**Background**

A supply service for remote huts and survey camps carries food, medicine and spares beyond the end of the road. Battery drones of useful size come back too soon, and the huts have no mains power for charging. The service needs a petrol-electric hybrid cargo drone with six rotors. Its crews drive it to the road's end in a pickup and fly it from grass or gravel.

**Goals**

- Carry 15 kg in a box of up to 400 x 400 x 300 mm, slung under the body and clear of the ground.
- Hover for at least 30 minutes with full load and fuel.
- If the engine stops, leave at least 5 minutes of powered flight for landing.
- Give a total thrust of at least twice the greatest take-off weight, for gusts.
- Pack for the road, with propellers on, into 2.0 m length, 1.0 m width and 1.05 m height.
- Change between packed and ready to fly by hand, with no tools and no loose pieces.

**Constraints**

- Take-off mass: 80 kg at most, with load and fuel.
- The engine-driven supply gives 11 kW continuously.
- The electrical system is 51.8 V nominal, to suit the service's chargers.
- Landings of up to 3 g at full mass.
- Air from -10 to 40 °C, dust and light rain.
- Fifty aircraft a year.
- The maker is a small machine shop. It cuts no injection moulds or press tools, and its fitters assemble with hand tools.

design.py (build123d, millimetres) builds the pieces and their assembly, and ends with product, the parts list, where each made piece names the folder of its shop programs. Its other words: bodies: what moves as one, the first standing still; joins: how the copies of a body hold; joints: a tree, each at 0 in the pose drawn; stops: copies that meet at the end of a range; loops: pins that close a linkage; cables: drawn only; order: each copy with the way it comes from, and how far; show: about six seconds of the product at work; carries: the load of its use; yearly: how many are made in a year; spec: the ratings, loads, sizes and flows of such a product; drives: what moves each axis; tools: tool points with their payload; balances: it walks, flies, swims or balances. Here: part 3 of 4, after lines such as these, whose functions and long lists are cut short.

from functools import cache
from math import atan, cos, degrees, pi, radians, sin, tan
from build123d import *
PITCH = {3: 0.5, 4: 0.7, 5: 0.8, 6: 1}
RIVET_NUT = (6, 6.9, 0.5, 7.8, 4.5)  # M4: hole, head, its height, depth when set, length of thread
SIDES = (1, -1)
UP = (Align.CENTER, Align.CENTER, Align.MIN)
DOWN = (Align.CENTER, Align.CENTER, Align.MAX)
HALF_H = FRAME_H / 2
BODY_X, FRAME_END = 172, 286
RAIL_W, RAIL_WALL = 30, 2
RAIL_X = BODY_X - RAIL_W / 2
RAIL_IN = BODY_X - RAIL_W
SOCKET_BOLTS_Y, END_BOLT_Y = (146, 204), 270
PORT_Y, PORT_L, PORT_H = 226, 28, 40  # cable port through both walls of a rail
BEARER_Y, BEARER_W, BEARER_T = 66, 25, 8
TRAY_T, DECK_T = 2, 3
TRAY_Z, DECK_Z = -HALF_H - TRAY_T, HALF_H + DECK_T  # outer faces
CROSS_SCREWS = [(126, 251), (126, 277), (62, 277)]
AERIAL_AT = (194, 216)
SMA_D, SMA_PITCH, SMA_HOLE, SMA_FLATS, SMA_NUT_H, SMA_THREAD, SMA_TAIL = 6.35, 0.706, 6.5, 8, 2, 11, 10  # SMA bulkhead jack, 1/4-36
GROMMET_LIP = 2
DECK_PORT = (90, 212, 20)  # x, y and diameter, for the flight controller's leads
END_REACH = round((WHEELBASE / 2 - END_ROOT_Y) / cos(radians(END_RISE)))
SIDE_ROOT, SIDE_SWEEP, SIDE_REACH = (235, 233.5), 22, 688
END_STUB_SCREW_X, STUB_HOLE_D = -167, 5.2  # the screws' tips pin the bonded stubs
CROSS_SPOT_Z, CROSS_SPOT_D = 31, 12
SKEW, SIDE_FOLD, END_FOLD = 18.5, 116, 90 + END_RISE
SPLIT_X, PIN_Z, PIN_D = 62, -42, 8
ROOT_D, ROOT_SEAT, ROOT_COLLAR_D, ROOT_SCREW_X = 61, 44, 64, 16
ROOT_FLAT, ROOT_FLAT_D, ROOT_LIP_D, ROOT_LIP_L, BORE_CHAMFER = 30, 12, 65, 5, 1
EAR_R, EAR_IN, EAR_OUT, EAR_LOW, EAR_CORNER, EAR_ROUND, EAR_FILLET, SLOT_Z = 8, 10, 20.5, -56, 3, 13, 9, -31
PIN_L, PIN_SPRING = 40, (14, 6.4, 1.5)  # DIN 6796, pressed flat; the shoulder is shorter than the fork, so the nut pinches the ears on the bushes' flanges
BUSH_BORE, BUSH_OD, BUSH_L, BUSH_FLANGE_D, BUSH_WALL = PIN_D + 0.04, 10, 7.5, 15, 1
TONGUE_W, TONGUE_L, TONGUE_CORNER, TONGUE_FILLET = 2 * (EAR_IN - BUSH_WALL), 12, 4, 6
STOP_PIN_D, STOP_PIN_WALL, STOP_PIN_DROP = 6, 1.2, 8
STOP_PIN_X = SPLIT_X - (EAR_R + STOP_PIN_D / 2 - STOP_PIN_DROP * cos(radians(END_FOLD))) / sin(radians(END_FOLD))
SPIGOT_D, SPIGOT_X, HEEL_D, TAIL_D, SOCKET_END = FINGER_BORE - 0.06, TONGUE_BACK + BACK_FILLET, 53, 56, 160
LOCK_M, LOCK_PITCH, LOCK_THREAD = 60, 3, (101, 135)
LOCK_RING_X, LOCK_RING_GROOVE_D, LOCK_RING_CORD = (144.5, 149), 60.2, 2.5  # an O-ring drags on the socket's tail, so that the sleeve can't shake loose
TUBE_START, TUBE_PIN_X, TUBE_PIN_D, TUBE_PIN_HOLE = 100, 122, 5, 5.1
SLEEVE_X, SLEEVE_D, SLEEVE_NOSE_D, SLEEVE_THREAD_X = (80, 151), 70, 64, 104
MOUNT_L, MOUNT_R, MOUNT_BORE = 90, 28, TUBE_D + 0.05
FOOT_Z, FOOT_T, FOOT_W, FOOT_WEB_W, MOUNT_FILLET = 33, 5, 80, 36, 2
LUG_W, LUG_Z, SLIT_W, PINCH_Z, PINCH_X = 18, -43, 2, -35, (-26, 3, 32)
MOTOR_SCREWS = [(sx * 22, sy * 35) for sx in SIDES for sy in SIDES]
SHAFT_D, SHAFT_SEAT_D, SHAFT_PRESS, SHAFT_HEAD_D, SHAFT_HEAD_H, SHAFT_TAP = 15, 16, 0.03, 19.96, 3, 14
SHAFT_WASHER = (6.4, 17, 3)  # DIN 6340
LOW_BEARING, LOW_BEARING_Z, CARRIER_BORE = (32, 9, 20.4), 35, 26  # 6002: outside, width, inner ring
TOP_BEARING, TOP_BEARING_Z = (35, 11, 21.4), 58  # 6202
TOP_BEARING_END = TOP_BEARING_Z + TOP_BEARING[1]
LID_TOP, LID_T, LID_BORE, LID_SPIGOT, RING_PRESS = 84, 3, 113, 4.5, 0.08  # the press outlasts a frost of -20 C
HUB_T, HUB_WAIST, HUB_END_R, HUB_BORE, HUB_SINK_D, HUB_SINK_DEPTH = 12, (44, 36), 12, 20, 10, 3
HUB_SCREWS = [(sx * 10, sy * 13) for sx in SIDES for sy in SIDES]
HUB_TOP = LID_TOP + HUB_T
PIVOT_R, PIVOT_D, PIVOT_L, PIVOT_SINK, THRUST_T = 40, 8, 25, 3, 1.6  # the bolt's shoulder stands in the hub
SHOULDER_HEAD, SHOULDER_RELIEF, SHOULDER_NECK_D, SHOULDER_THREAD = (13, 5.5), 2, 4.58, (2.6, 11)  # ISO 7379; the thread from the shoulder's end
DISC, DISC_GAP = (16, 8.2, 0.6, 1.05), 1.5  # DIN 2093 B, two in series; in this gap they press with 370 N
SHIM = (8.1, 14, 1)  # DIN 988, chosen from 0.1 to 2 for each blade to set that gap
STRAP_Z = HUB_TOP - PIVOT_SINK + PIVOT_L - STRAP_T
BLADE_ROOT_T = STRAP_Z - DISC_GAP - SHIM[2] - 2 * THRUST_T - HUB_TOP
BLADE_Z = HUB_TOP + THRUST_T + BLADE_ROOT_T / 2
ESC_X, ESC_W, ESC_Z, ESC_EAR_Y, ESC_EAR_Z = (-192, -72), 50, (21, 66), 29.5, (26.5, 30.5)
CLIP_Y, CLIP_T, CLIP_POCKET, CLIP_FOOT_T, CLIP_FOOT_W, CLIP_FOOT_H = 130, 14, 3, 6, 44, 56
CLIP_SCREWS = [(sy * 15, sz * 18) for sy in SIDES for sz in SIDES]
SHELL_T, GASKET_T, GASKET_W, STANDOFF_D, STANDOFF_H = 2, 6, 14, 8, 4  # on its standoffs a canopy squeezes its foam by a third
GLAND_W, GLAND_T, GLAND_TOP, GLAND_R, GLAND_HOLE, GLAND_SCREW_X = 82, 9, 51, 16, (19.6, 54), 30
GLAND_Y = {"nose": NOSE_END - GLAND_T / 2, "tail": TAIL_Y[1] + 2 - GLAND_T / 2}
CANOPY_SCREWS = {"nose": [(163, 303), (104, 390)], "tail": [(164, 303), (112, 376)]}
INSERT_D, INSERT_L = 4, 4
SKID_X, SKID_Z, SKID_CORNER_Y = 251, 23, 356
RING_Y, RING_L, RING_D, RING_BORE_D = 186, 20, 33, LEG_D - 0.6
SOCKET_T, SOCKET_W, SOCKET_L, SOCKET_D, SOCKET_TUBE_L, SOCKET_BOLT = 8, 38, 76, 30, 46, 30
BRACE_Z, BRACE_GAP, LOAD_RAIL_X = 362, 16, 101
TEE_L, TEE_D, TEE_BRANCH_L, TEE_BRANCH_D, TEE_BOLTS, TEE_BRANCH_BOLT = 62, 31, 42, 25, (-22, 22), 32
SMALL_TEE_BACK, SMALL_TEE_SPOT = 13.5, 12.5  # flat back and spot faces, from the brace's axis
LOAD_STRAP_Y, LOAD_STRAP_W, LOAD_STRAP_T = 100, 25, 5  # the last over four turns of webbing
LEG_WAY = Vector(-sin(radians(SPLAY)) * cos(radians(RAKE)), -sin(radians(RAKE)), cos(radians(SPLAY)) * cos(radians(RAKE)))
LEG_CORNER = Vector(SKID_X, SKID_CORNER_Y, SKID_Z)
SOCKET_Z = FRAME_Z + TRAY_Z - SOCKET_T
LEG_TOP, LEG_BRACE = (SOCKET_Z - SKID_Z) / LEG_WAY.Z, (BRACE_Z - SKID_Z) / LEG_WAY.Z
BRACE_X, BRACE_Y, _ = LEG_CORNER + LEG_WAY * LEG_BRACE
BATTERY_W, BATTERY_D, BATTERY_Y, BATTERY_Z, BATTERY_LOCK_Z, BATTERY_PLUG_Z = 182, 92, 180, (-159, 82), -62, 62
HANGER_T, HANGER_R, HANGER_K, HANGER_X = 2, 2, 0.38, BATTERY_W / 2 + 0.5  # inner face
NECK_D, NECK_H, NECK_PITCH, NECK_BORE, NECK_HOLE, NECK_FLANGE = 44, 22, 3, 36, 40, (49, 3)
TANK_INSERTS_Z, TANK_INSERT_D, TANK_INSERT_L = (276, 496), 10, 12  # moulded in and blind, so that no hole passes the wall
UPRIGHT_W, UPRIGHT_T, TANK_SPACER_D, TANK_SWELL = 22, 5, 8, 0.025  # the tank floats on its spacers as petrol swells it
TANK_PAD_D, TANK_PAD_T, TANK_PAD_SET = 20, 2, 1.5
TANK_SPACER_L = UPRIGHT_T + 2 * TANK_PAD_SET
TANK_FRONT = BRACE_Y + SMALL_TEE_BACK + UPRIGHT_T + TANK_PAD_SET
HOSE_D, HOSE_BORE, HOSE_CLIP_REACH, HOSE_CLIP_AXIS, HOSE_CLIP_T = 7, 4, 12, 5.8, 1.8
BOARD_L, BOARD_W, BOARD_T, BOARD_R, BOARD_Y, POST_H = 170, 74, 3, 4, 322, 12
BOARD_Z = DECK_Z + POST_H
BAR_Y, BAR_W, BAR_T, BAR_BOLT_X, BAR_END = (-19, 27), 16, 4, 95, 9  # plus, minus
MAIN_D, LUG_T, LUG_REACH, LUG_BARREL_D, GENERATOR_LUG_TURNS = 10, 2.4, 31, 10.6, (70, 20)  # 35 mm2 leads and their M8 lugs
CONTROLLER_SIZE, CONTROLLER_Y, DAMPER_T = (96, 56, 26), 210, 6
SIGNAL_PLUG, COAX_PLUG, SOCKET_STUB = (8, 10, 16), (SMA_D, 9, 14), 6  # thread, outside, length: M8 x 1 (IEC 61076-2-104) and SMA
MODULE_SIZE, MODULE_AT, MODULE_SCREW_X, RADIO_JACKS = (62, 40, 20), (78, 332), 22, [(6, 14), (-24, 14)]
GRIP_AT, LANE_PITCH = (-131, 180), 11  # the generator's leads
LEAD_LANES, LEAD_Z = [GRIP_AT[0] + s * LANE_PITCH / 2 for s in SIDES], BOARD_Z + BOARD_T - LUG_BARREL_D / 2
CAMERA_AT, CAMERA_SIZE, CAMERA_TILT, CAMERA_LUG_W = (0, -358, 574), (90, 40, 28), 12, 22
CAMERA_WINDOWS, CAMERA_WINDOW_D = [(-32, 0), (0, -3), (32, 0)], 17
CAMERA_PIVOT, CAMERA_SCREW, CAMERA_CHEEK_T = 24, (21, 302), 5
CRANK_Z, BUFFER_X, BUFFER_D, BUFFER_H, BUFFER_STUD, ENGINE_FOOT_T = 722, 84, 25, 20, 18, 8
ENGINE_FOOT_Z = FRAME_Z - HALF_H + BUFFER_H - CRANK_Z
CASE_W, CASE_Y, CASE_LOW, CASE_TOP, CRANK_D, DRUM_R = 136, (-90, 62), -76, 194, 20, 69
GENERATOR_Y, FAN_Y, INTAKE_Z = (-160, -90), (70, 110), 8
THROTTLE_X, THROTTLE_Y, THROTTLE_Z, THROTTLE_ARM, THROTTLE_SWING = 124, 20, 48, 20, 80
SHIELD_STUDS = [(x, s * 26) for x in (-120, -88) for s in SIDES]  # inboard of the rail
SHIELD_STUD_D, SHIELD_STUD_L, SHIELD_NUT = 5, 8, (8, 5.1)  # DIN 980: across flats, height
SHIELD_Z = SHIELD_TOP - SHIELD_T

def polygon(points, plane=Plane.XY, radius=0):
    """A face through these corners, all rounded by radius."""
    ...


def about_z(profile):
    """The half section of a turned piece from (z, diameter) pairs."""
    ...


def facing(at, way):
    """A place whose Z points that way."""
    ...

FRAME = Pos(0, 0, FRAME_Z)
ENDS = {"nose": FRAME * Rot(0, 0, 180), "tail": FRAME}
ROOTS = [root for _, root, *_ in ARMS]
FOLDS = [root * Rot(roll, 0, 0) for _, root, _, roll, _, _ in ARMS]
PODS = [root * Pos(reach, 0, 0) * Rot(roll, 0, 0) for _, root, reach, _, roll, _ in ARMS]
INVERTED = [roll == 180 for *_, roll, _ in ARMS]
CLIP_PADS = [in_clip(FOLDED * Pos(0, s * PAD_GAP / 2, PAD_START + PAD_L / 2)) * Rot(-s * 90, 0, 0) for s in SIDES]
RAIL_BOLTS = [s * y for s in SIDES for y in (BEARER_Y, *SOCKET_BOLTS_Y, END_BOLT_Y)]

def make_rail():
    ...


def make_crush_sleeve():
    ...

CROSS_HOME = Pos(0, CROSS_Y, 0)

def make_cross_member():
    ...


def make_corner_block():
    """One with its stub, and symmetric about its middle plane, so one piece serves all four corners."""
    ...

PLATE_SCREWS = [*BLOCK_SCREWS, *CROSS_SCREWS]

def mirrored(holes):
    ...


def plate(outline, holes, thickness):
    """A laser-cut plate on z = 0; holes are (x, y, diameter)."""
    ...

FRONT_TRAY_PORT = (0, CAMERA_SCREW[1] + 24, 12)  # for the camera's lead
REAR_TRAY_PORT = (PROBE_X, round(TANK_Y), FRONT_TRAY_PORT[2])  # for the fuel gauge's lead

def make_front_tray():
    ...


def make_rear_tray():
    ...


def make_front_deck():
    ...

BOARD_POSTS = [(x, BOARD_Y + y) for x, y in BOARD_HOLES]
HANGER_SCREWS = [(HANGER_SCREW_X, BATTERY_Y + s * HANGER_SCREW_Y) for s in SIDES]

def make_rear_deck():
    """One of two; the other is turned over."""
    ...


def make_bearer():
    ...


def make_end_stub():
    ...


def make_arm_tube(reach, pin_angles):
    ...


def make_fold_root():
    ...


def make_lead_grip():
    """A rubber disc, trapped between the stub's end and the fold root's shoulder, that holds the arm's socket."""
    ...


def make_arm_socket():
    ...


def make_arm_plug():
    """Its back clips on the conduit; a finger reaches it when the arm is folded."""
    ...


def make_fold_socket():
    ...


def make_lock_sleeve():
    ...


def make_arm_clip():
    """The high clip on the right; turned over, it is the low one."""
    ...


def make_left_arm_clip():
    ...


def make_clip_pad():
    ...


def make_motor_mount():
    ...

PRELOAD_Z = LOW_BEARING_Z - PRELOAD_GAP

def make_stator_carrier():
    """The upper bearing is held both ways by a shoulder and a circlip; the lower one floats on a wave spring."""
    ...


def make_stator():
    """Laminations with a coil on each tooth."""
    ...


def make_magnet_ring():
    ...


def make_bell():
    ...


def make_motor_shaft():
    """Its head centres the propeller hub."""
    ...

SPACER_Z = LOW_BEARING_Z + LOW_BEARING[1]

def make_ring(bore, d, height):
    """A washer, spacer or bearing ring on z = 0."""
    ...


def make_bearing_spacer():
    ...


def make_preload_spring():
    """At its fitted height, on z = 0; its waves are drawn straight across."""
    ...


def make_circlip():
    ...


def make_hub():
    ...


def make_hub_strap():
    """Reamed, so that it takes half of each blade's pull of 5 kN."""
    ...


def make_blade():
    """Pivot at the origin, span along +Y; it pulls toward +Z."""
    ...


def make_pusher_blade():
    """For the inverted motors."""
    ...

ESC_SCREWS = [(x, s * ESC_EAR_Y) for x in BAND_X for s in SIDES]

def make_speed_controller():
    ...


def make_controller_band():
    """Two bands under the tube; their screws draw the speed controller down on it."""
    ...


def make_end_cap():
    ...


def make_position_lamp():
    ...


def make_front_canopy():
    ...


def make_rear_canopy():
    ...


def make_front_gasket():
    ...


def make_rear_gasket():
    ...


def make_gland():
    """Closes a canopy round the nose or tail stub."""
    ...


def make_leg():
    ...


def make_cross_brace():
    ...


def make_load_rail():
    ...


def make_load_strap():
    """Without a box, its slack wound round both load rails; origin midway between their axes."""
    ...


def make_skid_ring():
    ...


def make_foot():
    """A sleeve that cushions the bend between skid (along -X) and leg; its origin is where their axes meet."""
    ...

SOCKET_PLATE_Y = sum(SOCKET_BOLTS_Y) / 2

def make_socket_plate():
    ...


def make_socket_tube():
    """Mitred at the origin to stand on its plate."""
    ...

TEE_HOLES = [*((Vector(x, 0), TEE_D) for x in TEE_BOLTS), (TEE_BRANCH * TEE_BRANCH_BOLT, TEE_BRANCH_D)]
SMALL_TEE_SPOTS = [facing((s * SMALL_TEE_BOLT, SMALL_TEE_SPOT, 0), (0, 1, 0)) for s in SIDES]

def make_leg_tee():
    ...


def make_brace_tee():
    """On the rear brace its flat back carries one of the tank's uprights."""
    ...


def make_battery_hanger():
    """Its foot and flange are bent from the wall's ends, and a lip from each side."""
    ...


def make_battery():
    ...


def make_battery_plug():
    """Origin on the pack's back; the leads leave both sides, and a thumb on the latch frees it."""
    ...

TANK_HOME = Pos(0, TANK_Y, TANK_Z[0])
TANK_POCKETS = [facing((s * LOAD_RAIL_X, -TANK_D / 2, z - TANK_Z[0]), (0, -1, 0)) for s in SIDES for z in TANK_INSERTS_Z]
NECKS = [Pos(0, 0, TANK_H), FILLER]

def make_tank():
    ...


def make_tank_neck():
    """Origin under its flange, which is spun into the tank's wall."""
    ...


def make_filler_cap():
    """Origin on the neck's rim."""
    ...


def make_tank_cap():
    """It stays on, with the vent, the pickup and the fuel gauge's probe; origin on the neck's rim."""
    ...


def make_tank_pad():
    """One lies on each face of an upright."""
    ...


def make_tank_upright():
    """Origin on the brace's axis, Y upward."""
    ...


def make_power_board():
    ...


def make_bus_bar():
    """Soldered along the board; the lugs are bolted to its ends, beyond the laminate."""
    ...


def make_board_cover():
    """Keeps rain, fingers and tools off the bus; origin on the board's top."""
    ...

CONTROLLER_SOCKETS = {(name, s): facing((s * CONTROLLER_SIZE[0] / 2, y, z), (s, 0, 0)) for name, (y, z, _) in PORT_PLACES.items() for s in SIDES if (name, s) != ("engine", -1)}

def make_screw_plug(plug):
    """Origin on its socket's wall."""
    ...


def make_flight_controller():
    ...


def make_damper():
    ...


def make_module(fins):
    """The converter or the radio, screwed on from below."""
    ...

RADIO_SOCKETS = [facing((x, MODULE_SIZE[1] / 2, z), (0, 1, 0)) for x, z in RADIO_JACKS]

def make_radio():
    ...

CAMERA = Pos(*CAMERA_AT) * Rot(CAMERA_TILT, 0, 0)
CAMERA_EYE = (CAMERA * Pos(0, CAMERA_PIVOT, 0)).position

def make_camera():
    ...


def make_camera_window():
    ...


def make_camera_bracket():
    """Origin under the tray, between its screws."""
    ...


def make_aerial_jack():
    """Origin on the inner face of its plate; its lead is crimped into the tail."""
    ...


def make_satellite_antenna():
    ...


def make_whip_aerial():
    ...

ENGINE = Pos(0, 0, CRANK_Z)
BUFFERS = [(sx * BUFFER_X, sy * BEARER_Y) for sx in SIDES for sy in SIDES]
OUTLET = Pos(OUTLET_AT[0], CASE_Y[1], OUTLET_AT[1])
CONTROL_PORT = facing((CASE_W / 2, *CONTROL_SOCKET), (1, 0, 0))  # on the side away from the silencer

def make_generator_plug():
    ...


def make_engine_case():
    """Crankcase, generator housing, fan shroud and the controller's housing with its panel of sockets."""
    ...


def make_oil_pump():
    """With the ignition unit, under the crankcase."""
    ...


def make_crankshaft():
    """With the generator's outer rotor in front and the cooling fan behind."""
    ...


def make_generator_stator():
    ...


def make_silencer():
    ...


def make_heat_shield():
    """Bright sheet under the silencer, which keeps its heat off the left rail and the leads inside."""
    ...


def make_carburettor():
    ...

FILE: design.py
def make_air_cleaner():
    start, inner, outer, (front, back) = CASE_W / 2 + 92, 222, 282, (-89, 102)
    with BuildPart() as box:
        extrude(polygon([(inner, front + 8), (inner + 8, front), (outer - 14, front), (outer, front + 14), (outer, back - 14), (outer - 14, back), (inner + 8, back), (inner, back - 8)],
                        Plane.XY.offset(-72)), amount=158, dir=(0, 0, 1))
        chamfer(box.edges().group_by(Axis.Z)[-1] + box.edges().group_by(Axis.Z)[0], 3)
        with Locations((inner + 18, 6, 5)):
            Box(5, back - front + 5, 166)  # flange between box and lid
        with Locations((inner + 36, 20, 86)):
            Box(34, 110, 6, align=UP)
        with Locations((inner + 38, 6, 86)), GridLocations(0, 124, 1, 2):
            Box(38, 4, 3, align=UP)  # the lid's clips
        with Locations(facing((inner + 2, front + 24, 76), (-1, 0, 0))):
            Cylinder(8, 36, align=UP)
            Cylinder(6, 36, align=UP, mode=Mode.SUBTRACT)
        with Locations(facing((start, 0, INTAKE_Z), (1, 0, 0))):
            Cylinder(32, inner - start + 1, align=UP)
            with Locations(*[(0, 0, 3 + 8 * k) for k in range(4)]):
                Cylinder(43, 5, align=UP)  # ribs of the boot
    return box.part


def make_throttle_servo():
    with BuildPart() as servo:
        Box(30, 24, 12, align=DOWN)
        fillet(servo.edges().filter_by(Axis.Z), 3)
        Hole(6.1 / 2, 8)
    return servo.part


def make_throttle_arm(spindle):
    """The servo's horn or the throttle's lever, with its spindle and the pin for the link."""
    with BuildPart() as arm:
        with BuildSketch(Plane.XY.offset(0.1)):
            SlotCenterPoint((THROTTLE_ARM / 2, 0), (0, 0), 10)
        extrude(amount=3)
        with Locations((0, 0, 0.1)):
            Cylinder(6 / 2, spindle, align=DOWN)
        with Locations((THROTTLE_ARM, 0, 3.1)):
            Cylinder(3 / 2, 2.4, align=UP)
            with Locations((0, 0, 2.4)):
                Cylinder(3, 1.5, align=UP)
    return arm.part


def make_throttle_link():
    with BuildSketch() as outline:
        SlotCenterToCenter(2 * THROTTLE_Y, 8, rotation=90)
    return plate(outline.sketch, [(0, s * THROTTLE_Y, 3.1) for s in SIDES], 2)


# ---- Standard parts

BUTTON_HEAD = {3: (5.7, 1.65), 4: (7.6, 2.2), 5: (9.5, 2.75), 6: (10.5, 3.3)}  # ISO 7380
CAP_HEAD = {4: (7, 4), 5: (8.5, 5)}  # ISO 4762
LOCK_NUT = {3: (5.5, 4), 4: (7, 5), 5: (8, 6.2), 6: (10, 7), 8: (13, 9.2)}  # ISO 10511


def screw(head, socket):
    """A screw from its half section, with a hexagon socket."""
    with BuildPart() as part:
        revolve(about_z(head), Axis.Z)
        with BuildSketch(part.faces().sort_by(Axis.Z)[-1]):
            RegularPolygon(socket / 2, 6, major_radius=False)
        extrude(amount=-0.55 * socket, mode=Mode.SUBTRACT)
    return part.part


@cache
def make_button_screw(d, length):
    head, k = BUTTON_HEAD[d]
    return screw([(-length, 0), (-length, d), (0, d), (0, head), (0.2 * k, head), (0.7 * k, 0.8 * head), (k, 0.55 * head), (k, 0)], 0.6 * d - 0.2)


@cache
def make_cap_screw(d, length):
    head, k = CAP_HEAD[d]
    return screw([(-length, 0), (-length, d), (0, d), (0, head), (k, head), (k, 0)], d - 1)


def make_tapping_screw(length):
    return screw([(-length, 0), (2.3 - length, 2.9), (0, 2.9), (0, 5.5), (1.4, 5.5), (2.4, 3.6), (2.4, 0)], 2)

def make_shoulder_screw(length):
    """ISO 7379; origin on the shoulder's end."""
    (head, k), (neck, thread_end) = SHOULDER_HEAD, SHOULDER_THREAD
    with BuildPart() as bolt:
        with Locations((0, 0, length + k)):
            Cylinder(head / 2, k, align=DOWN)
        chamfer(bolt.edges().group_by(Axis.Z)[-1], 0.04 * head)
        with BuildSketch(Plane.XY.offset(length + k)):
            RegularPolygon(4 / 2, 6, major_radius=False)
        extrude(amount=-3.3, mode=Mode.SUBTRACT)
        with Locations((0, 0, length)):
            Cylinder(0.47 * PIN_D, SHOULDER_RELIEF, align=DOWN)
        Cylinder(PIN_D / 2, length - SHOULDER_RELIEF, align=UP)
        chamfer(bolt.edges().group_by(Axis.Z)[0], 0.03 * PIN_D)
        Cylinder(SHOULDER_NECK_D / 2, neck, align=DOWN)
        with Locations((0, 0, -neck)):
            Cylinder(6 / 2, thread_end - neck, align=DOWN)
        chamfer(bolt.edges().group_by(Axis.Z)[0], 0.6 * PITCH[6])
    return bolt.part


def make_thumb_screw():
    with BuildPart() as thumb:
        revolve(about_z([(-12, 0), (-12, 5), (0, 5), (0, 20), (4, 20), (4, 0)]), Axis.Z)
    return thumb.part


def hexagon(across_flats, height, thread, depth=None, stud=0):
    with BuildPart() as part:
        with BuildSketch():
            RegularPolygon(across_flats / 2, 6, major_radius=False)
        extrude(amount=height)
        with Locations((0, 0, height)):
            Hole(thread / 2, depth)
        if stud:
            Cylinder(thread / 2, stud, align=DOWN)
    return part.part


@cache
def make_lock_nut(d):
    return hexagon(*LOCK_NUT[d], d)


def make_bar_bolt():
    """ISO 4017 M8 x 25."""
    with BuildPart() as bolt:
        with BuildSketch():
            RegularPolygon(13 / 2, 6, major_radius=False)
        extrude(amount=5.3)
        Cylinder(8 / 2, 25, align=DOWN)
    return bolt.part


def make_lug():
    """Its palm lies on z = 0, and its lead leaves along +X."""
    with BuildPart() as lug:
        with BuildSketch():
            Circle(BAR_W / 2)
            Rectangle(LUG_REACH - 14, BAR_W, align=(Align.MIN, Align.CENTER))
            Circle(8.4 / 2, mode=Mode.SUBTRACT)
        extrude(amount=LUG_T)
        with Locations(facing((LUG_REACH, 0, LUG_BARREL_D / 2), (1, 0, 0))):
            Cylinder(LUG_BARREL_D / 2, 17, align=DOWN)  # crimped on its lead
    return lug.part


def make_board_post():
    return hexagon(5.5, POST_H, 3, 7, 6)


def make_dowel(d, length):
    with BuildPart() as pin:
        Cylinder(d / 2, length, align=UP)
        chamfer(pin.edges().filter_by(GeomType.CIRCLE), 0.1 * d)
    return pin.part


def make_bush():
    with BuildPart() as bush:
        revolve(about_z([(BUSH_WALL - BUSH_L, BUSH_BORE), (BUSH_WALL - BUSH_L, BUSH_OD), (0, BUSH_OD), (0, BUSH_FLANGE_D), (BUSH_WALL, BUSH_FLANGE_D), (BUSH_WALL, BUSH_BORE)]), Axis.Z)
    return bush.part


def make_insert():
    with BuildPart() as insert:
        Cylinder(INSERT_D / 2, INSERT_L, align=DOWN)
        Hole(3 / 2)
    return insert.part


def make_rivet_nut():
    """At its length when set; the collar that folds behind the sheet is left off."""
    d, (hole, head, head_h, depth, thread_l) = 4, RIVET_NUT
    with BuildPart() as nut:
        revolve(about_z([(head_h, d + 0.6), (head_h, head), (0, head), (0, hole), (-depth, hole), (-depth, d), (thread_l - depth, d), (thread_l - depth, d + 0.6)]), Axis.Z)
    return nut.part


def make_tank_insert():
    """Its knurl and waist are left off."""
    with BuildPart() as insert:
        Cylinder(TANK_INSERT_D / 2, TANK_INSERT_L, align=DOWN)
        Hole(5 / 2, TANK_INSERT_L - 2)
    return insert.part


def make_spring_pin():
    """ISO 8752 as fitted: it runs down from z = 0, with its slot toward -Y."""
    with BuildPart() as pin:
        Cylinder(STOP_PIN_D / 2, PIN_L, align=DOWN)
        chamfer(pin.edges().filter_by(GeomType.CIRCLE), 1.3, STOP_PIN_WALL / 2)
        Hole(STOP_PIN_D / 2 - STOP_PIN_WALL)
        Box(0.12 * STOP_PIN_D, STOP_PIN_D, PIN_L, align=(Align.CENTER, Align.MAX, Align.MAX), mode=Mode.SUBTRACT)
    return pin.part


def make_lock_ring():
    with BuildPart() as ring:
        Torus((TAIL_D + LOCK_RING_CORD) / 2, LOCK_RING_CORD / 2)
    return ring.part


def make_disc_spring():
    """Unloaded, with its inner edge on z = 0 and its rim above."""
    outside, inside, thickness, height = DISC
    with BuildPart() as disc:
        revolve(about_z([(0, inside), (thickness, inside), (height, outside), (height - thickness, outside)]), Axis.Z)
    return disc.part


def make_grommet(hole, bore, outside, sheet):
    with BuildPart() as grommet:
        with Locations((0, 0, GROMMET_LIP / 2), (0, 0, -sheet - GROMMET_LIP / 2)):
            Cylinder(outside / 2, GROMMET_LIP)
        fillet(grommet.edges(), 0.4 * GROMMET_LIP)
        Cylinder(hole / 2, sheet, align=DOWN)
        Hole(bore / 2)
        fillet([e for e in grommet.edges().filter_by(GeomType.CIRCLE) if abs(e.radius - bore / 2) < 0.01], 0.2 * GROMMET_LIP)
    return grommet.part


def make_port_edging():
    """Round a rail's cable port, in a wall that lies under z = 0."""
    with BuildPart() as rubber:
        for z, height, lip in ((0, 1, 1.5), (-RAIL_WALL, RAIL_WALL, 0), (-RAIL_WALL - 1, 1, 1.5)):
            with BuildSketch(Plane.XY.offset(z)):
                SlotOverall(PORT_H + 2 * lip, PORT_L + 2 * lip)
                SlotOverall(PORT_H - 2, PORT_L - 2, mode=Mode.SUBTRACT)
            extrude(amount=height)
    return rubber.part


def make_cable_grip():
    height = LEAD_Z - DECK_Z
    with BuildPart() as grip:
        Cylinder(3 / 2, 5, align=DOWN)
        Cylinder(4, height - 6, align=UP)
        with BuildSketch(Plane.XZ):
            with Locations((0, height)):
                SlotOverall(LANE_PITCH + MAIN_D + 5, MAIN_D + 5)
            with Locations(*[(x - GRIP_AT[0], height) for x in LEAD_LANES]):
                Circle(MAIN_D / 2, mode=Mode.SUBTRACT)
        extrude(amount=4, both=True)
    return grip.part


def make_hose_clip():
    """Origin on its screw; band and liner are drawn as one."""
    with BuildPart() as clip:
        with BuildSketch(Plane.XZ):
            with Locations((-HOSE_CLIP_REACH, 0)):
                Rectangle(HOSE_CLIP_REACH + 6, HOSE_CLIP_T, align=(Align.MIN, Align.MIN))
            with Locations((-HOSE_CLIP_REACH, HOSE_CLIP_AXIS)):
                Circle(HOSE_CLIP_AXIS)
                Circle(HOSE_D / 2, mode=Mode.SUBTRACT)
        extrude(amount=6, both=True)
        Hole(5.3 / 2)
    return clip.part


def make_buffer():
    with BuildPart() as buffer:
        Cylinder(BUFFER_D / 2, BUFFER_H, align=UP)
        with Locations((0, 0, BUFFER_H / 2)):
            Cylinder(6 / 2, BUFFER_H + 2 * BUFFER_STUD)
    return buffer.part


# ---- Where the copies stand

FLIP = Rot(180, 0, 0)
QUARTERS = [(sx, sy) for sx in SIDES for sy in (-1, 1)]  # right front, right rear, left front, left rear


def at_ends(points, z, turn=Rot(), ends=ENDS):
    """Places for these plan points and their mirror images, at the nose and at the tail."""
    return [ENDS[end] * Pos(x, y, z) * turn for end in ends for x, y in mirrored(points)]


def in_quarter(sx, sy, v):
    return Vector(sx * v.X, sy * v.Y, v.Z)


def leg_frame(sx, sy, toward):
    """X up the leg from the skid's corner, Y leaning that way."""
    way = in_quarter(sx, sy, LEG_WAY)
    return Plane(in_quarter(sx, sy, LEG_CORNER), x_dir=way, z_dir=way.cross(Vector(toward))).location


def through(places, width):
    """Head and nut of bolts that pass along Z through this width."""
    return [p * Pos(0, 0, width / 2) for p in places], [p * FLIP * Pos(0, 0, width / 2) for p in places]


def mirrored_in_x(place):
    plane = Plane(place)
    return Plane(*(in_quarter(-1, 1, v) for v in (plane.origin, plane.x_dir, plane.z_dir))).location


LEGS = [leg_frame(sx, sy, (-sx, 0, 0)) for sx, sy in QUARTERS]
TEES = [leg * Pos(LEG_BRACE, 0, 0) for leg in LEGS]
SOCKETS = [leg_frame(sx, sy, (0, 0, 1)) * Pos(LEG_TOP, 0, 0) for sx, sy in QUARTERS]
FEET = [Plane(in_quarter(sx, sy, LEG_CORNER), x_dir=(0, sy, 0), z_dir=Vector(0, sy, 0).cross(in_quarter(sx, sy, LEG_WAY))).location for sx, sy in QUARTERS]
HOOPS = [Rot(0, 0, turn) * Plane((SKID_X, 0, SKID_Z), x_dir=(0, 1, 0), z_dir=Vector(0, 1, 0).cross(LEG_WAY)).location for turn in (0, 180)]
BRACES = [Plane((0, sy * BRACE_Y, BRACE_Z), x_dir=(sy, 0, 0), z_dir=in_quarter(1, sy, LEG_WAY).cross(Vector(-sy, 0, 0))).location for sy in (-1, 1)]
SMALL_TEES = [Pos(sx * LOAD_RAIL_X, sy * BRACE_Y, BRACE_Z) * Rot(0, 0, 90 + 90 * sy) for sx, sy in QUARTERS]
FRONT_SPOTS, REAR_SPOTS = ([tee_place * spot for tee_place in SMALL_TEES[n::2] for spot in SMALL_TEE_SPOTS] for n in (0, 1))
TEE_BOLT_PLACES, TEE_NUT_PLACES = through([tee_place * Pos(at) for tee_place in TEES for at, _ in TEE_HOLES[:2]], TEE_D + 1)
BRACE_BOLT_PLACES, BRACE_NUT_PLACES = through([tee_place * Pos(TEE_HOLES[2][0]) for tee_place in TEES], TEE_BRANCH_D + 1)
SOCKET_BOLT_PLACES, SOCKET_NUT_PLACES = through([socket * Pos(-SOCKET_BOLT, 0, 0) for socket in SOCKETS], SOCKET_D)
LEG_HOLES = [HOOPS[0].inverse() * place for k in (0, 1) for place in (*(TEES[k] * Pos(x, 0, 0) for x in TEE_BOLTS), SOCKETS[k] * Pos(-SOCKET_BOLT, 0, 0))]
LEG_BOLTS = [(RAIL_X, y) for y in SOCKET_BOLTS_Y]
BEARER_BOLTS = [(sx * RAIL_X, sy * BEARER_Y) for sx, sy in QUARTERS]
BEARER_Z = -HALF_H - BEARER_T
CLIPS = [FRAME * turn * Pos(s * BODY_X, CLIP_Y, 0) for s in SIDES for turn in (Rot(), FLIP)]  # right high, right low, left high, left low
PIVOTS = [pod * Rot(0, 0, turn) * Pos(0, PIVOT_R, 0) for pod in PODS for turn in (0, 180)]
UPRIGHT_PIVOTS = [p for k, p in enumerate(PIVOTS) if not INVERTED[k // 2]]
INVERTED_PIVOTS = [p for k, p in enumerate(PIVOTS) if INVERTED[k // 2]]
PINS = [fold * Pos(SPLIT_X, 0, PIN_Z) * Rot(-90, 0, 0) for fold in FOLDS]  # Z along the pin
HANGERS = [FRAME * Pos(0, BATTERY_Y, 0) * Rot(0, 0, turn) for turn in (0, 180)]
TANK_INSERTS = [TANK_HOME * pocket for pocket in TANK_POCKETS]
TANK_NECKS = [TANK_HOME * neck for neck in NECKS]
CLIP_NUTS = [clip * facing((0, y, z), (s, 0, 0)) for clip, s in zip(CLIPS, (1, 1, -1, -1)) for y, z in CLIP_SCREWS]
PORTS = [FRAME * Plane((sx * x, sy * PORT_Y), x_dir=(0, 0, 1), z_dir=(sx * out, 0, 0)).location for sx, sy in QUARTERS for x, out in ((RAIL_IN, -1), (BODY_X, 1))]
ANTENNAS, AERIALS = at_ends([AERIAL_AT], DECK_Z, ends=["nose"]), at_ends([AERIAL_AT], TRAY_Z, FLIP, ["nose"])
HOSE_CLIP = FRAME * Pos(*CROSS_SCREWS[0], TRAY_Z) * FLIP
BOARD = FRAME * Pos(0, BOARD_Y, BOARD_Z)
CONTROLLER = FRAME * Pos(0, -CONTROLLER_Y, DECK_Z)
MODULES = [FRAME * Pos(s * MODULE_AT[0], -MODULE_AT[1], -HALF_H) for s in SIDES]
BARS = [BOARD * Pos(0, y, BOARD_T) for y in BAR_Y]
BAR_ENDS = [bar * Pos(s * BAR_BOLT_X, 0, 0) for s in SIDES for bar in BARS]  # right plus, right minus, left plus, left minus
BATTERY_LUGS = [end * Pos(0, 0, BAR_T) * Rot(0, 0, turn) for end, turn in zip(BAR_ENDS, (0, 0, 180, 180))]
GENERATOR_LUGS = [end * Rot(0, 0, 180 + turn) * FLIP for end, turn in zip(BAR_ENDS[2:], GENERATOR_LUG_TURNS)]
BATTERY_PLUG = HANGERS[0] * Pos(0, BATTERY_D / 2, BATTERY_PLUG_Z)
CONTROLLER_PLUGS = {key: CONTROLLER * Pos(0, 0, DAMPER_T) * place for key, place in CONTROLLER_SOCKETS.items()}
SIGNAL_PLUGS = [*(place for (name, _), place in CONTROLLER_PLUGS.items() if name != "antenna"), ENGINE * CONTROL_PORT]
COAX_PLUGS = [*(CONTROLLER_PLUGS["antenna", s] for s in SIDES), *(MODULES[1] * place for place in RADIO_SOCKETS)]
JACKS = [place * Pos(0, 0, -t) for places, t in ((ANTENNAS, DECK_T), (AERIALS, TRAY_T)) for place in places]
TRAY_PORTS = [ENDS[end] * Pos(x, y, -HALF_H) for end, (x, y, _) in zip(ENDS, (FRONT_TRAY_PORT, REAR_TRAY_PORT))]
THROTTLE_ARMS = [ENGINE * Pos(THROTTLE_X, s * THROTTLE_Y, THROTTLE_Z) * Rot(0, 0, -THROTTLE_SWING / 2) for s in SIDES]
THROTTLE_PINS = [arm * Pos(THROTTLE_ARM, 0, 3.3) for arm in THROTTLE_ARMS]
CANOPY_PLACES = [place for end in ENDS for place in at_ends(CANOPY_SCREWS[end], 0, FLIP, [end])]

if __name__ == "__main__":
    def copies(piece, places):
        return [place * piece for place in places]

    def on_each(places, *offsets):
        return [place * offset for place in places for offset in offsets]

    def bearing_rings(size):
        outside, width, inner = size
        return make_ring(SHAFT_D, inner, width), make_ring(inner + 0.1, outside, width)

    low_inner, low_outer = bearing_rings(LOW_BEARING)
    top_inner, top_outer = bearing_rings(TOP_BEARING)
    assembly = Compound(children=[
        *copies(make_rail(), [FRAME * Rot(0, 0, turn) * Pos(RAIL_X, 0, 0) for turn in (0, 180)]),  # Side rail
        *copies(make_rivet_nut(), CLIP_NUTS),  # Clip nut
        *copies(make_port_edging(), PORTS),  # Port edging
        *copies(make_crush_sleeve(), [FRAME * Pos(s * RAIL_X, y, RAIL_WALL - HALF_H) for s in SIDES for y in RAIL_BOLTS]),  # Crush sleeve
        *copies(make_cross_member(), on_each(ENDS.values(), CROSS_HOME)),  # Cross member
        *copies(make_corner_block(), [root * Rot(roll, 0, 0) for root, roll in zip(ROOTS[2:], (180, 0, 0, 180))]),  # Corner block
        ENDS["nose"] * Pos(0, 0, TRAY_Z) * make_front_tray(),  # Front tray-1
        FRAME * Pos(0, 0, TRAY_Z) * make_rear_tray(),  # Rear tray-1
        ENDS["nose"] * Pos(0, 0, HALF_H) * make_front_deck(),  # Front deck-1
        *copies(make_rear_deck(), [FRAME * Pos(0, 0, HALF_H), FRAME * Pos(0, 0, DECK_Z) * Rot(0, 180, 0)]),  # Rear deck
        *copies(make_bearer(), [FRAME * Pos(0, s * BEARER_Y, BEARER_Z) for s in SIDES]),  # Engine bearer
        *copies(make_end_stub(), ROOTS[:2]),  # End stub
        *copies(make_button_screw(5, 12), at_ends(PLATE_SCREWS, DECK_Z)),  # Deck screw
        *copies(make_button_screw(5, 10), [p for p in at_ends(PLATE_SCREWS, TRAY_Z, FLIP) if p.position != HOSE_CLIP.position]),  # Tray screw
        *copies(make_button_screw(5, 10), on_each(ROOTS[:2], Pos(END_STUB_SCREW_X, 0, CROSS_SPOT_Z))),  # Stub screw
        *copies(make_cap_screw(5, 80), at_ends(LEG_BOLTS, DECK_Z)),  # Leg bolt
        *copies(make_lock_nut(5), at_ends(LEG_BOLTS, TRAY_Z - SOCKET_T, FLIP)),  # Leg nut
        *copies(make_cap_screw(5, 75), at_ends([(RAIL_X, END_BOLT_Y)], DECK_Z)),  # Rail bolt
        *copies(make_lock_nut(5), at_ends([(RAIL_X, END_BOLT_Y)], TRAY_Z, FLIP)),  # Rail nut
        *copies(make_ring(5.3, 15, 1), [FRAME * Pos(x, y, HALF_H) for x, y in BEARER_BOLTS]),  # Bearer washer
        *copies(make_cap_screw(5, 80), [FRAME * Pos(x, y, HALF_H + 1) for x, y in BEARER_BOLTS]),  # Bearer bolt
        *copies(make_lock_nut(5), [FRAME * Pos(x, y, BEARER_Z) * FLIP for x, y in BEARER_BOLTS]),  # Bearer nut
        *copies(make_arm_clip(), CLIPS[:2]),  # Right arm clip
        *copies(make_left_arm_clip(), CLIPS[2:]),  # Left arm clip
        *copies(make_clip_pad(), on_each(CLIPS[:2], *CLIP_PADS) + on_each(CLIPS[2:], *map(mirrored_in_x, CLIP_PADS))),  # Clip pad
        *copies(make_ring(4.3, 9, 0.8), on_each(CLIP_NUTS, Pos(0, 0, CLIP_FOOT_T))),  # Clip washer
        *copies(make_button_screw(4, 16), on_each(CLIP_NUTS, Pos(0, 0, CLIP_FOOT_T + 0.8))),  # Clip screw

        *copies(make_socket_plate(), [Pos(sx * RAIL_X, sy * SOCKET_PLATE_Y, SOCKET_Z) for sx, sy in QUARTERS]),  # Socket plate
        *copies(make_socket_tube(), SOCKETS),  # Socket tube
        *copies(make_leg(), HOOPS),  # Leg
        *copies(make_leg_tee(), TEES),  # Leg tee
        *copies(make_foot(), FEET),  # Elbow foot
        *copies(make_skid_ring(), [Pos(sx * SKID_X, sy * RING_Y, SKID_Z) * Rot(0, 0, 90) for sx, sy in QUARTERS]),  # Skid ring
        *copies(make_cross_brace(), BRACES),  # Cross brace
        *copies(make_brace_tee(), SMALL_TEES),  # Brace tee
        *copies(make_load_rail(), [Pos(s * LOAD_RAIL_X, 0, BRACE_Z) * Rot(0, 0, 90) for s in SIDES]),  # Load rail
        *copies(make_load_strap(), [Pos(0, s * LOAD_STRAP_Y, BRACE_Z) for s in SIDES]),  # Load strap
        *copies(make_button_screw(4, 40), SOCKET_BOLT_PLACES),  # Socket bolt
        *copies(make_lock_nut(4), SOCKET_NUT_PLACES),  # Socket nut
        *copies(make_button_screw(4, 40), TEE_BOLT_PLACES),  # Tee bolt
        *copies(make_lock_nut(4), TEE_NUT_PLACES),  # Tee nut
        *copies(make_button_screw(4, 35), BRACE_BOLT_PLACES),  # Brace bolt
        *copies(make_lock_nut(4), BRACE_NUT_PLACES),  # Brace nut
        *copies(make_button_screw(4, 35), on_each(FRONT_SPOTS, FLIP * Pos(0, 0, SMALL_TEE_SPOT + SMALL_TEE_BACK))),  # Brace tee bolt
        *copies(make_lock_nut(4), FRONT_SPOTS),  # Brace tee nut
        *copies(make_tank_upright(), [Pos(s * LOAD_RAIL_X, TANK_FRONT - TANK_PAD_SET, BRACE_Z) * Rot(90, 0, 0) for s in SIDES]),  # Tank upright
        *copies(make_button_screw(4, 30), REAR_SPOTS),  # Upright screw

        *copies(make_fold_root(), FOLDS),  # Fold root
        *copies(make_lead_grip(), on_each(FOLDS, Plane.YZ.offset(ROOT_SEAT).location)),  # Lead grip
        *copies(make_arm_socket(), FOLDS),  # Arm socket
        *copies(make_arm_plug(), FOLDS),  # Arm plug
        *copies(make_button_screw(5, 8), on_each(FOLDS, *(facing((ROOT_SCREW_X, s * ROOT_FLAT, 0), (0, s, 0)) for s in SIDES))),  # Root screw
        *copies(make_spring_pin(), on_each(FOLDS[:2], Pos(STOP_PIN_X, PIN_L / 2, PIN_Z - STOP_PIN_DROP) * Rot(-90, 0, -90))),  # Stop pin
        *copies(make_shoulder_screw(PIN_L), on_each(PINS, Pos(0, 0, EAR_OUT - PIN_L))),  # Fold pin
        *copies(make_ring(PIN_SPRING[1], PIN_SPRING[0], PIN_SPRING[2]), on_each(PINS, FLIP * Pos(0, 0, EAR_OUT))),  # Fold washer
        *copies(make_lock_nut(6), on_each(PINS, FLIP * Pos(0, 0, EAR_OUT + PIN_SPRING[2]))),  # Fold nut
        *copies(make_fold_socket(), FOLDS),  # Fold socket
        *copies(make_bush(), on_each(PINS, Pos(0, 0, TONGUE_W / 2), FLIP * Pos(0, 0, TONGUE_W / 2))),  # Fold bush
        *copies(make_dowel(TUBE_PIN_D, 55), on_each(FOLDS, facing((TUBE_PIN_X, -27.5, 0), (0, 1, 0)))),  # Tube pin
        *copies(make_lock_sleeve(), FOLDS),  # Lock sleeve
        *copies(make_lock_ring(), on_each(FOLDS, Plane.YZ.offset(sum(LOCK_RING_X) / 2).location)),  # Lock ring
        *copies(make_arm_tube(END_REACH, [90]), [pod * Pos(-END_REACH, 0, 0) for pod in PODS[:2]]),  # End arm tube
        *copies(make_arm_tube(SIDE_REACH, [SKEW, -SKEW]), [pod * Pos(-SIDE_REACH, 0, 0) for pod in PODS[2:]]),  # Side arm tube

        *copies(make_motor_mount(), PODS),  # Motor mount
        *copies(make_cap_screw(4, 16), on_each(PODS, *(facing((x, LUG_W / 2, PINCH_Z), (0, 1, 0)) for x in PINCH_X))),  # Pinch screw
        *copies(make_button_screw(4, 6), on_each(PODS, facing((0, -MOUNT_R, 0), (0, -1, 0)))),  # Twist screw
        *copies(make_cap_screw(4, 12), on_each(PODS, *(Pos(x, y, FOOT_Z - FOOT_T) * FLIP for x, y in MOTOR_SCREWS))),  # Motor screw
        *copies(make_stator_carrier(), PODS),  # Stator carrier
        *copies(make_stator(), PODS),  # Stator
        *copies(make_preload_spring(), on_each(PODS, Pos(0, 0, PRELOAD_Z))),  # Preload spring
        *copies(low_outer, on_each(PODS, Pos(0, 0, LOW_BEARING_Z))),  # Lower bearing outer ring
        *copies(low_inner, on_each(PODS, Pos(0, 0, LOW_BEARING_Z))),  # Lower bearing inner ring
        *copies(top_outer, on_each(PODS, Pos(0, 0, TOP_BEARING_Z))),  # Upper bearing outer ring
        *copies(top_inner, on_each(PODS, Pos(0, 0, TOP_BEARING_Z))),  # Upper bearing inner ring
        *copies(make_circlip(), on_each(PODS, Pos(0, 0, TOP_BEARING_END))),  # Circlip
        *copies(make_bearing_spacer(), on_each(PODS, Pos(0, 0, SPACER_Z))),  # Bearing spacer
        *copies(make_motor_shaft(), PODS),  # Motor shaft
        *copies(make_ring(*SHAFT_WASHER), on_each(PODS, Pos(0, 0, LOW_BEARING_Z) * FLIP)),  # Shaft washer
        *copies(make_button_screw(6, 12), on_each(PODS, Pos(0, 0, LOW_BEARING_Z - SHAFT_WASHER[2]) * FLIP)),  # Shaft screw
        *copies(make_bell(), PODS),  # Bell
        *copies(make_magnet_ring(), PODS),  # Magnet ring
        *copies(make_hub(), on_each(PODS, Pos(0, 0, LID_TOP))),  # Propeller hub
        *copies(make_button_screw(5, 16), on_each(PODS, *(Pos(x, y, HUB_TOP - HUB_SINK_DEPTH) for x, y in HUB_SCREWS))),  # Hub screw
        *copies(make_ring(8.4, 16, THRUST_T), on_each(PIVOTS, Pos(0, 0, HUB_TOP), Pos(0, 0, BLADE_Z + BLADE_ROOT_T / 2))),  # Thrust washer
        *copies(make_ring(*SHIM), on_each(PIVOTS, Pos(0, 0, STRAP_Z - DISC_GAP - SHIM[2]))),  # Blade shim
        *copies(make_blade(), on_each(UPRIGHT_PIVOTS, Pos(0, 0, BLADE_Z))),  # Blade
        *copies(make_pusher_blade(), on_each(INVERTED_PIVOTS, Pos(0, 0, BLADE_Z))),  # Pusher blade
        *copies(make_disc_spring(), on_each(PIVOTS, *(Pos(0, 0, STRAP_Z - DISC_GAP / 2) * turn * Pos(0, 0, -DISC[3]) for turn in (Rot(), FLIP)))),  # Disc spring
        *copies(make_hub_strap(), on_each(PODS, Pos(0, 0, STRAP_Z))),  # Hub strap
        *copies(make_shoulder_screw(PIVOT_L), on_each(PIVOTS, Pos(0, 0, HUB_TOP - PIVOT_SINK))),  # Blade bolt
        *copies(make_speed_controller(), PODS),  # Speed controller
        *copies(make_controller_band(), PODS),  # Controller band
        *copies(make_tapping_screw(13), on_each(PODS, *(Pos(x, y, ESC_EAR_Z[1]) for x, y in ESC_SCREWS))),  # Band screw
        *copies(make_end_cap(), PODS),  # End cap
        *copies(make_position_lamp(), PODS),  # Position lamp

        ENDS["nose"] * make_front_canopy(),  # Front canopy-1
        FRAME * make_rear_canopy(),  # Rear canopy-1
        *copies(make_front_gasket(), on_each([ENDS["nose"]], Pos(0, 0, -HALF_H), Pos(0, 0, GASKET_T - HALF_H) * Rot(0, 180, 0))),  # Front gasket
        *copies(make_rear_gasket(), on_each([FRAME], Pos(0, 0, -HALF_H), Pos(0, 0, GASKET_T - HALF_H) * Rot(0, 180, 0))),  # Rear gasket
        *copies(make_insert(), [Pos(0, 0, -HALF_H) * place for place in CANOPY_PLACES]),  # Canopy insert
        *copies(make_button_screw(3, 6), [Pos(0, 0, TRAY_Z) * place for place in CANOPY_PLACES]),  # Canopy screw
        *copies(make_gland(), [ENDS[end] * Pos(0, GLAND_Y[end], 0) for end in ENDS]),  # Stub gland
        *copies(make_tapping_screw(9.5), [place for end in ENDS for place in at_ends([(GLAND_SCREW_X, GLAND_Y[end])], TRAY_Z, FLIP, [end])]),  # Gland screw

        *copies(make_battery_hanger(), HANGERS),  # Battery hanger
        *copies(make_button_screw(3, 6), at_ends(HANGER_SCREWS, DECK_Z + HANGER_T, ends=["tail"])),  # Hanger screw
        HANGERS[0] * make_battery(),  # Battery-1
        *copies(make_thumb_screw(), on_each(HANGERS, facing((HANGER_X + HANGER_T, 0, BATTERY_LOCK_Z), (1, 0, 0)))),  # Battery screw

        BATTERY_PLUG * make_battery_plug(),  # Battery plug-1
        HOSE_CLIP * make_hose_clip(),  # Hose clip-1
        HOSE_CLIP * Pos(0, 0, HOSE_CLIP_T) * make_button_screw(5, 12),  # Hose clip screw-1
        TANK_HOME * make_tank(),  # Fuel tank-1
        *copies(make_tank_neck(), TANK_NECKS),  # Tank neck
        TANK_NECKS[0] * Pos(0, 0, NECK_H) * make_tank_cap(),  # Tank cap-1
        TANK_NECKS[1] * Pos(0, 0, NECK_H) * make_filler_cap(),  # Filler cap-1
        *copies(make_tank_insert(), TANK_INSERTS),  # Tank insert
        *copies(make_ring(5.3, TANK_SPACER_D, TANK_SPACER_L), TANK_INSERTS),  # Tank spacer
        *copies(make_tank_pad(), on_each(TANK_INSERTS, *(Pos(0, 0, z - TANK_PAD_T / 2) for z in (TANK_PAD_SET / 2, TANK_SPACER_L - TANK_PAD_SET / 2)))),  # Tank pad
        *copies(make_ring(5.3, 20, 1.5), on_each(TANK_INSERTS, Pos(0, 0, TANK_SPACER_L))),  # Tank washer
        *copies(make_button_screw(5, 16), on_each(TANK_INSERTS, Pos(0, 0, TANK_SPACER_L + 1.5))),  # Tank screw
        *copies(make_board_post(), at_ends(BOARD_POSTS, DECK_Z, ends=["tail"])),  # Board post
        BOARD * make_power_board(),  # Power board-1
        *copies(make_bus_bar(), BARS),  # Bus bar
        *copies(make_lug(), BATTERY_LUGS + GENERATOR_LUGS),  # Cable lug
        *copies(make_ring(8.4, 16, 1.6), on_each(BAR_ENDS, Pos(0, 0, BAR_T + LUG_T))),  # Bar washer
        *copies(make_bar_bolt(), on_each(BAR_ENDS, Pos(0, 0, BAR_T + LUG_T + 1.6))),  # Bar bolt
        *copies(make_lock_nut(8), on_each(BAR_ENDS[:2], FLIP) + on_each(GENERATOR_LUGS, Pos(0, 0, LUG_T))),  # Bar nut
        BOARD * Pos(0, 0, BOARD_T) * make_board_cover(),  # Board cover-1
        *copies(make_button_screw(3, 10), at_ends(BOARD_POSTS, BOARD_Z + BOARD_T + 2, ends=["tail"])),  # Board screw
        FRAME * Pos(*GRIP_AT, DECK_Z) * make_cable_grip(),  # Cable grip-1
        *copies(make_grommet(DECK_PORT[2], 15, 25, DECK_T), at_ends([DECK_PORT[:2]], DECK_Z, ends=["nose"])),  # Deck grommet
        *copies(make_grommet(FRONT_TRAY_PORT[2], 8, 16, TRAY_T), TRAY_PORTS),  # Tray grommet
        CONTROLLER * make_damper(),  # Damping pad-1
        CONTROLLER * Pos(0, 0, DAMPER_T) * make_flight_controller(),  # Flight controller-1
        MODULES[0] * make_module(9),  # Converter-1
        MODULES[1] * make_radio(),  # Radio-1
        *copies(make_button_screw(3, 8), on_each(MODULES, *(Pos(s * MODULE_SCREW_X, 0, -TRAY_T) * FLIP for s in SIDES))),  # Module screw
        *copies(make_screw_plug(SIGNAL_PLUG), SIGNAL_PLUGS),  # Signal plug
        *copies(make_screw_plug(COAX_PLUG), COAX_PLUGS),  # Coax plug
        *copies(make_aerial_jack(), JACKS),  # Aerial jack
        *copies(hexagon(SMA_FLATS, SMA_NUT_H, SMA_D), ANTENNAS + AERIALS),  # Aerial nut
        *copies(make_satellite_antenna(), ANTENNAS),  # Satellite antenna
        *copies(make_whip_aerial(), AERIALS),  # Whip aerial
        FRAME * Pos(0, -CAMERA_SCREW[1], TRAY_Z) * make_camera_bracket(),  # Camera bracket-1
        *copies(make_button_screw(3, 10), at_ends([CAMERA_SCREW], TRAY_Z - 3, FLIP, ["nose"])),  # Camera bracket screw
        *copies(make_lock_nut(3), at_ends([CAMERA_SCREW], -HALF_H, ends=["nose"])),  # Camera bracket nut
        CAMERA * make_camera(),  # Camera-1
        *copies(make_camera_window(), [CAMERA * facing((x, 2 - CAMERA_SIZE[2] / 2, z), (0, -1, 0)) for x, z in CAMERA_WINDOWS]),  # Camera window
        *copies(make_button_screw(3, 12), [facing(CAMERA_EYE + (s * (CAMERA_LUG_W / 2 + CAMERA_CHEEK_T), 0, 0), (s, 0, 0)) for s in SIDES]),  # Camera screw

        *copies(make_buffer(), [FRAME * Pos(x, y, -HALF_H) for x, y in BUFFERS]),  # Engine mount
        *copies(make_lock_nut(6), [FRAME * Pos(x, y, BEARER_Z) * FLIP for x, y in BUFFERS]),  # Mount nut
        *copies(make_lock_nut(6), [ENGINE * Pos(x, y, ENGINE_FOOT_Z + ENGINE_FOOT_T) for x, y in BUFFERS]),  # Engine nut
        ENGINE * make_engine_case(),  # Engine case-1
        ENGINE * OUTLET * make_generator_plug(),  # Generator plug-1
        ENGINE * make_oil_pump(),  # Oil pump-1
        ENGINE * make_crankshaft(),  # Crankshaft-1
        ENGINE * make_generator_stator(),  # Generator stator-1
        ENGINE * make_silencer(),  # Silencer-1
        ENGINE * Pos(0, 0, SHIELD_Z) * make_heat_shield(),  # Heat shield-1
        *copies(hexagon(*SHIELD_NUT, SHIELD_STUD_D), [ENGINE * Pos(x, y, SHIELD_Z) * FLIP for x, y in SHIELD_STUDS]),  # Shield nut
        ENGINE * make_carburettor(),  # Carburettor-1
        ENGINE * make_air_cleaner(),  # Air cleaner-1
        ENGINE * Pos(THROTTLE_X, THROTTLE_Y, THROTTLE_Z) * make_throttle_servo(),  # Throttle servo-1
        THROTTLE_ARMS[0] * make_throttle_arm(8),  # Servo horn-1
        THROTTLE_ARMS[1] * make_throttle_arm(28),  # Throttle lever-1
        Pos((THROTTLE_PINS[0].position + THROTTLE_PINS[1].position) / 2) * make_throttle_link(),  # Throttle link-1
    ])


# ---- The product

def made(folder, material, finish, **more):
    return {"folder": folder, "material": material, "finish": finish, **more}


def bought(name, material=None, finish=None, grams=None, **more):
    return {key: value for key, value in {"bought": name, "material": material, "finish": finish, "grams": grams, **more}.items() if value is not None}


def thread(male, d, start, end, pitch=None):
    return {"male": male, "d": d, "pitch": pitch or PITCH[d], "from": list(start), "to": list(end)}


def shoulder_screw(length, grams):
    neck, tip = (-d for d in SHOULDER_THREAD)
    return bought(f"shoulder screw 8 x {length}, M6, ISO 7379, 12.9", "alloy steel 12.9", "blackened steel", grams, threads=[thread(True, 6, (0, 0, neck), (0, 0, tip))])


def coupling(male, d, start, end):
    """The fine thread of a signal or SMA connector, along Z."""
    return thread(male, d, (0, 0, start), (0, 0, end), SMA_PITCH if d == SMA_D else 1)


def socket_threads(places, plug):
    return [{**coupling(True, plug[0], 0, 0), "from": list(place.position), "to": list((place * Pos(0, 0, SOCKET_STUB)).position)} for place in places]


def hole_threads(holes, depth):
    return [thread(False, d, (x, y, 0), (x, y, depth)) for x, y, d in holes]


AL, AL_STRONG, AL_SHEET = "aluminium 6061-T6", "aluminium 7075-T6", "aluminium 5052-H32"
BLACK, BLACK_NYLON, RED = "black anodised", "#232325 plastic", "#e8151a paint"
GENERATOR = "petrol generator set 58 V 11 kW with starter, pump carburettor, throttle servo, current-limiting active rectifier, 250 A fuse, contactor and stop button"
MOTOR = "frameless brushless outrunner motor 111 x 18, 36 coils and 40 magnets, 95 KV, 58 V, 75 A rated and 150 A peak"
ARM_CONNECTOR = "keyed connector pair with two power and four signal contacts, 500 V 150 A"
CAMERA_UNIT = "pilot camera with two lamps, 12 V 8 W"
STEEL = "stainless steel"
CAP_THREAD = [thread(False, NECK_D, (0, 0, 0), (0, 0, -14), NECK_PITCH)]

PIECES = {
    "Side rail": made("side_rail", AL, BLACK),
    "Crush sleeve": made("crush_sleeve", AL, "aluminium"),
    "Cross member": made("cross_member", AL, BLACK),
    "Corner block": made("corner_block", AL, BLACK),
    "Front tray": made("front_tray", AL, BLACK),
    "Rear tray": made("rear_tray", AL, BLACK),
    "Front deck": made("front_deck", AL, BLACK),
    "Rear deck": made("rear_deck", AL, BLACK),
    "Engine bearer": made("engine_bearer", AL, BLACK),
    "End stub": made("end_stub", AL, BLACK),
    "Right arm clip": made("right_arm_clip", "PA12", BLACK_NYLON),
    "Left arm clip": made("left_arm_clip", "PA12", BLACK_NYLON),
    "Clip pad": made("clip_pad", "rubber EPDM", "black rubber"),
    "Socket plate": made("socket_plate", AL, BLACK),
    "Socket tube": made("socket_tube", AL, BLACK),
    "Leg": made("leg", AL, BLACK),
    "Leg tee": made("leg_tee", "PA12", BLACK_NYLON),
    "Skid ring": made("skid_ring", "rubber EPDM", "black rubber"),
    "Cross brace": made("cross_brace", AL, BLACK),
    "Brace tee": made("brace_tee", "PA12", BLACK_NYLON),
    "Load rail": made("load_rail", AL, BLACK),
    "Fold root": made("fold_root", AL_STRONG, BLACK),
    "Lead grip": made("lead_grip", "rubber EPDM", "black rubber"),
    "Fold socket": made("fold_socket", AL_STRONG, BLACK, threads=[thread(True, LOCK_M, (LOCK_THREAD[0], 0, 0), (LOCK_THREAD[1], 0, 0), LOCK_PITCH)]),
    "Lock sleeve": made("lock_sleeve", AL, BLACK, threads=[thread(False, LOCK_M, (SLEEVE_THREAD_X, 0, 0), (LOCK_RING_X[0], 0, 0), LOCK_PITCH)]),
    "Motor mount": made("motor_mount", AL, BLACK),
    "Stator carrier": made("stator_carrier", AL, BLACK),
    "Bearing spacer": made("bearing_spacer", "stainless steel 303", STEEL),
    "Motor shaft": made("motor_shaft", "stainless steel 420", STEEL),
    "Bell": made("bell", AL, BLACK),
    "Propeller hub": made("propeller_hub", AL_STRONG, BLACK),
    "Hub strap": made("hub_strap", AL_STRONG, BLACK),
    "Controller band": made("controller_band", "PA12", BLACK_NYLON),
    "End cap": made("end_cap", "PA12", BLACK_NYLON),
    "Front canopy": made("front_canopy", "PA12", RED),
    "Rear canopy": made("rear_canopy", "PA12", RED),
    "Front gasket": made("front_gasket", "foam", "black foam"),
    "Rear gasket": made("rear_gasket", "foam", "black foam"),
    "Stub gland": made("stub_gland", "PA12", BLACK_NYLON),
    "Battery hanger": made("battery_hanger", AL_SHEET, BLACK),
    "Tank upright": made("tank_upright", AL, "#85878a anodised"),
    "Tank pad": made("tank_pad", "rubber NBR", "black rubber"),
    "Fuel tank": made("fuel_tank", "HDPE", "#808082 plastic"),
    "Power board": made("power_board", "FR4", "white"),
    "Bus bar": made("bus_bar", "copper", "tin"),
    "Board cover": made("board_cover", "PA12", "white plastic"),
    "Damping pad": made("damping_pad", "foam", "black foam"),
    "Camera bracket": made("camera_bracket", "PA12", BLACK_NYLON),
    "Heat shield": made("heat_shield", "stainless steel 304", STEEL),

    "End arm tube": bought("carbon fibre tube 50 x 47 x 542, drilled", "carbon fibre", "#3a3b3e plastic", 195),
    "Side arm tube": bought("carbon fibre tube 50 x 47 x 650, drilled", "carbon fibre", "#3a3b3e plastic", 235),
    "Stator": bought(MOTOR, "electrical steel and copper", "#402618 paint", 640),
    "Magnet ring": bought(MOTOR, "steel", "#26272a paint", 220),
    "Speed controller": bought("sensorless speed controller 14S 150 A, 100 V switches, potted with its leads", "aluminium", BLACK, 340),
    "Blade": bought("folding propeller blade 41 x 14 in, tractor", "carbon-filled nylon", "#303134 plastic", 165),
    "Pusher blade": bought("folding propeller blade 41 x 14 in, pusher", "carbon-filled nylon", "#303134 plastic", 165),
    "Position lamp": bought("LED position lamp 18 mm, 5 V 1 W", "PC", "#4a4a4e plastic", 4),
    "Battery": bought("lithium polymer pack 14S 51.8 V 30 Ah 25 C with protection board, CAN charge gauge, switch, 400 A slow fuse, thermistor and anti-spark socket", "PC-ABS", "#2c2d30 plastic", 9800,
                      threads=[thread(False, 5, (s * BATTERY_W / 2, 0, BATTERY_LOCK_Z), (s * (BATTERY_W / 2 - 12), 0, BATTERY_LOCK_Z)) for s in SIDES]),
    "Battery plug": bought("keyed latching anti-spark battery plug with signal contacts, 100 V 500 A, 800 A for 60 s", "PA6", BLACK_NYLON, 110),
    "Arm socket": bought(ARM_CONNECTOR, "PA6", BLACK_NYLON, 14),
    "Arm plug": bought(ARM_CONNECTOR, "PA6", BLACK_NYLON, 14),
    "Signal plug": bought("keyed screw plug M8 x 1, IP67", "PA6", BLACK_NYLON, 3, threads=[coupling(False, SIGNAL_PLUG[0], 1, SOCKET_STUB)]),
    "Coax plug": bought("SMA crimp plug", "brass", "brass", 3, threads=[coupling(False, SMA_D, 1, SOCKET_STUB)]),
    "Cable lug": bought("tubular crimp lug 35 mm2, M8, palm 16 wide", "copper, tinned", "tin", 11),
    "Elbow foot": bought("dense foam rubber skid sleeve 46 x 24.4 x 180", "EPDM foam", "black rubber", 75),
    "Load strap": bought("cam buckle strap 25 x 2000, rated 2500 N, with its tail stitched to stay in the buckle", "polyester webbing", BLACK_NYLON, 110),
    "Tank neck": bought("spin-weld tank neck 44 x 3", "HDPE", "#a9a9ab plastic", 14, threads=[thread(True, NECK_D, (0, 0, NECK_H), (0, 0, 6), NECK_PITCH)]),
    "Tank cap": bought("fuel cap 44 x 3 with NBR gasket, vent valve, filter pickup, level probe and swivel union for a 4 mm hose", "acetal", "#58595c plastic", 75, threads=CAP_THREAD),
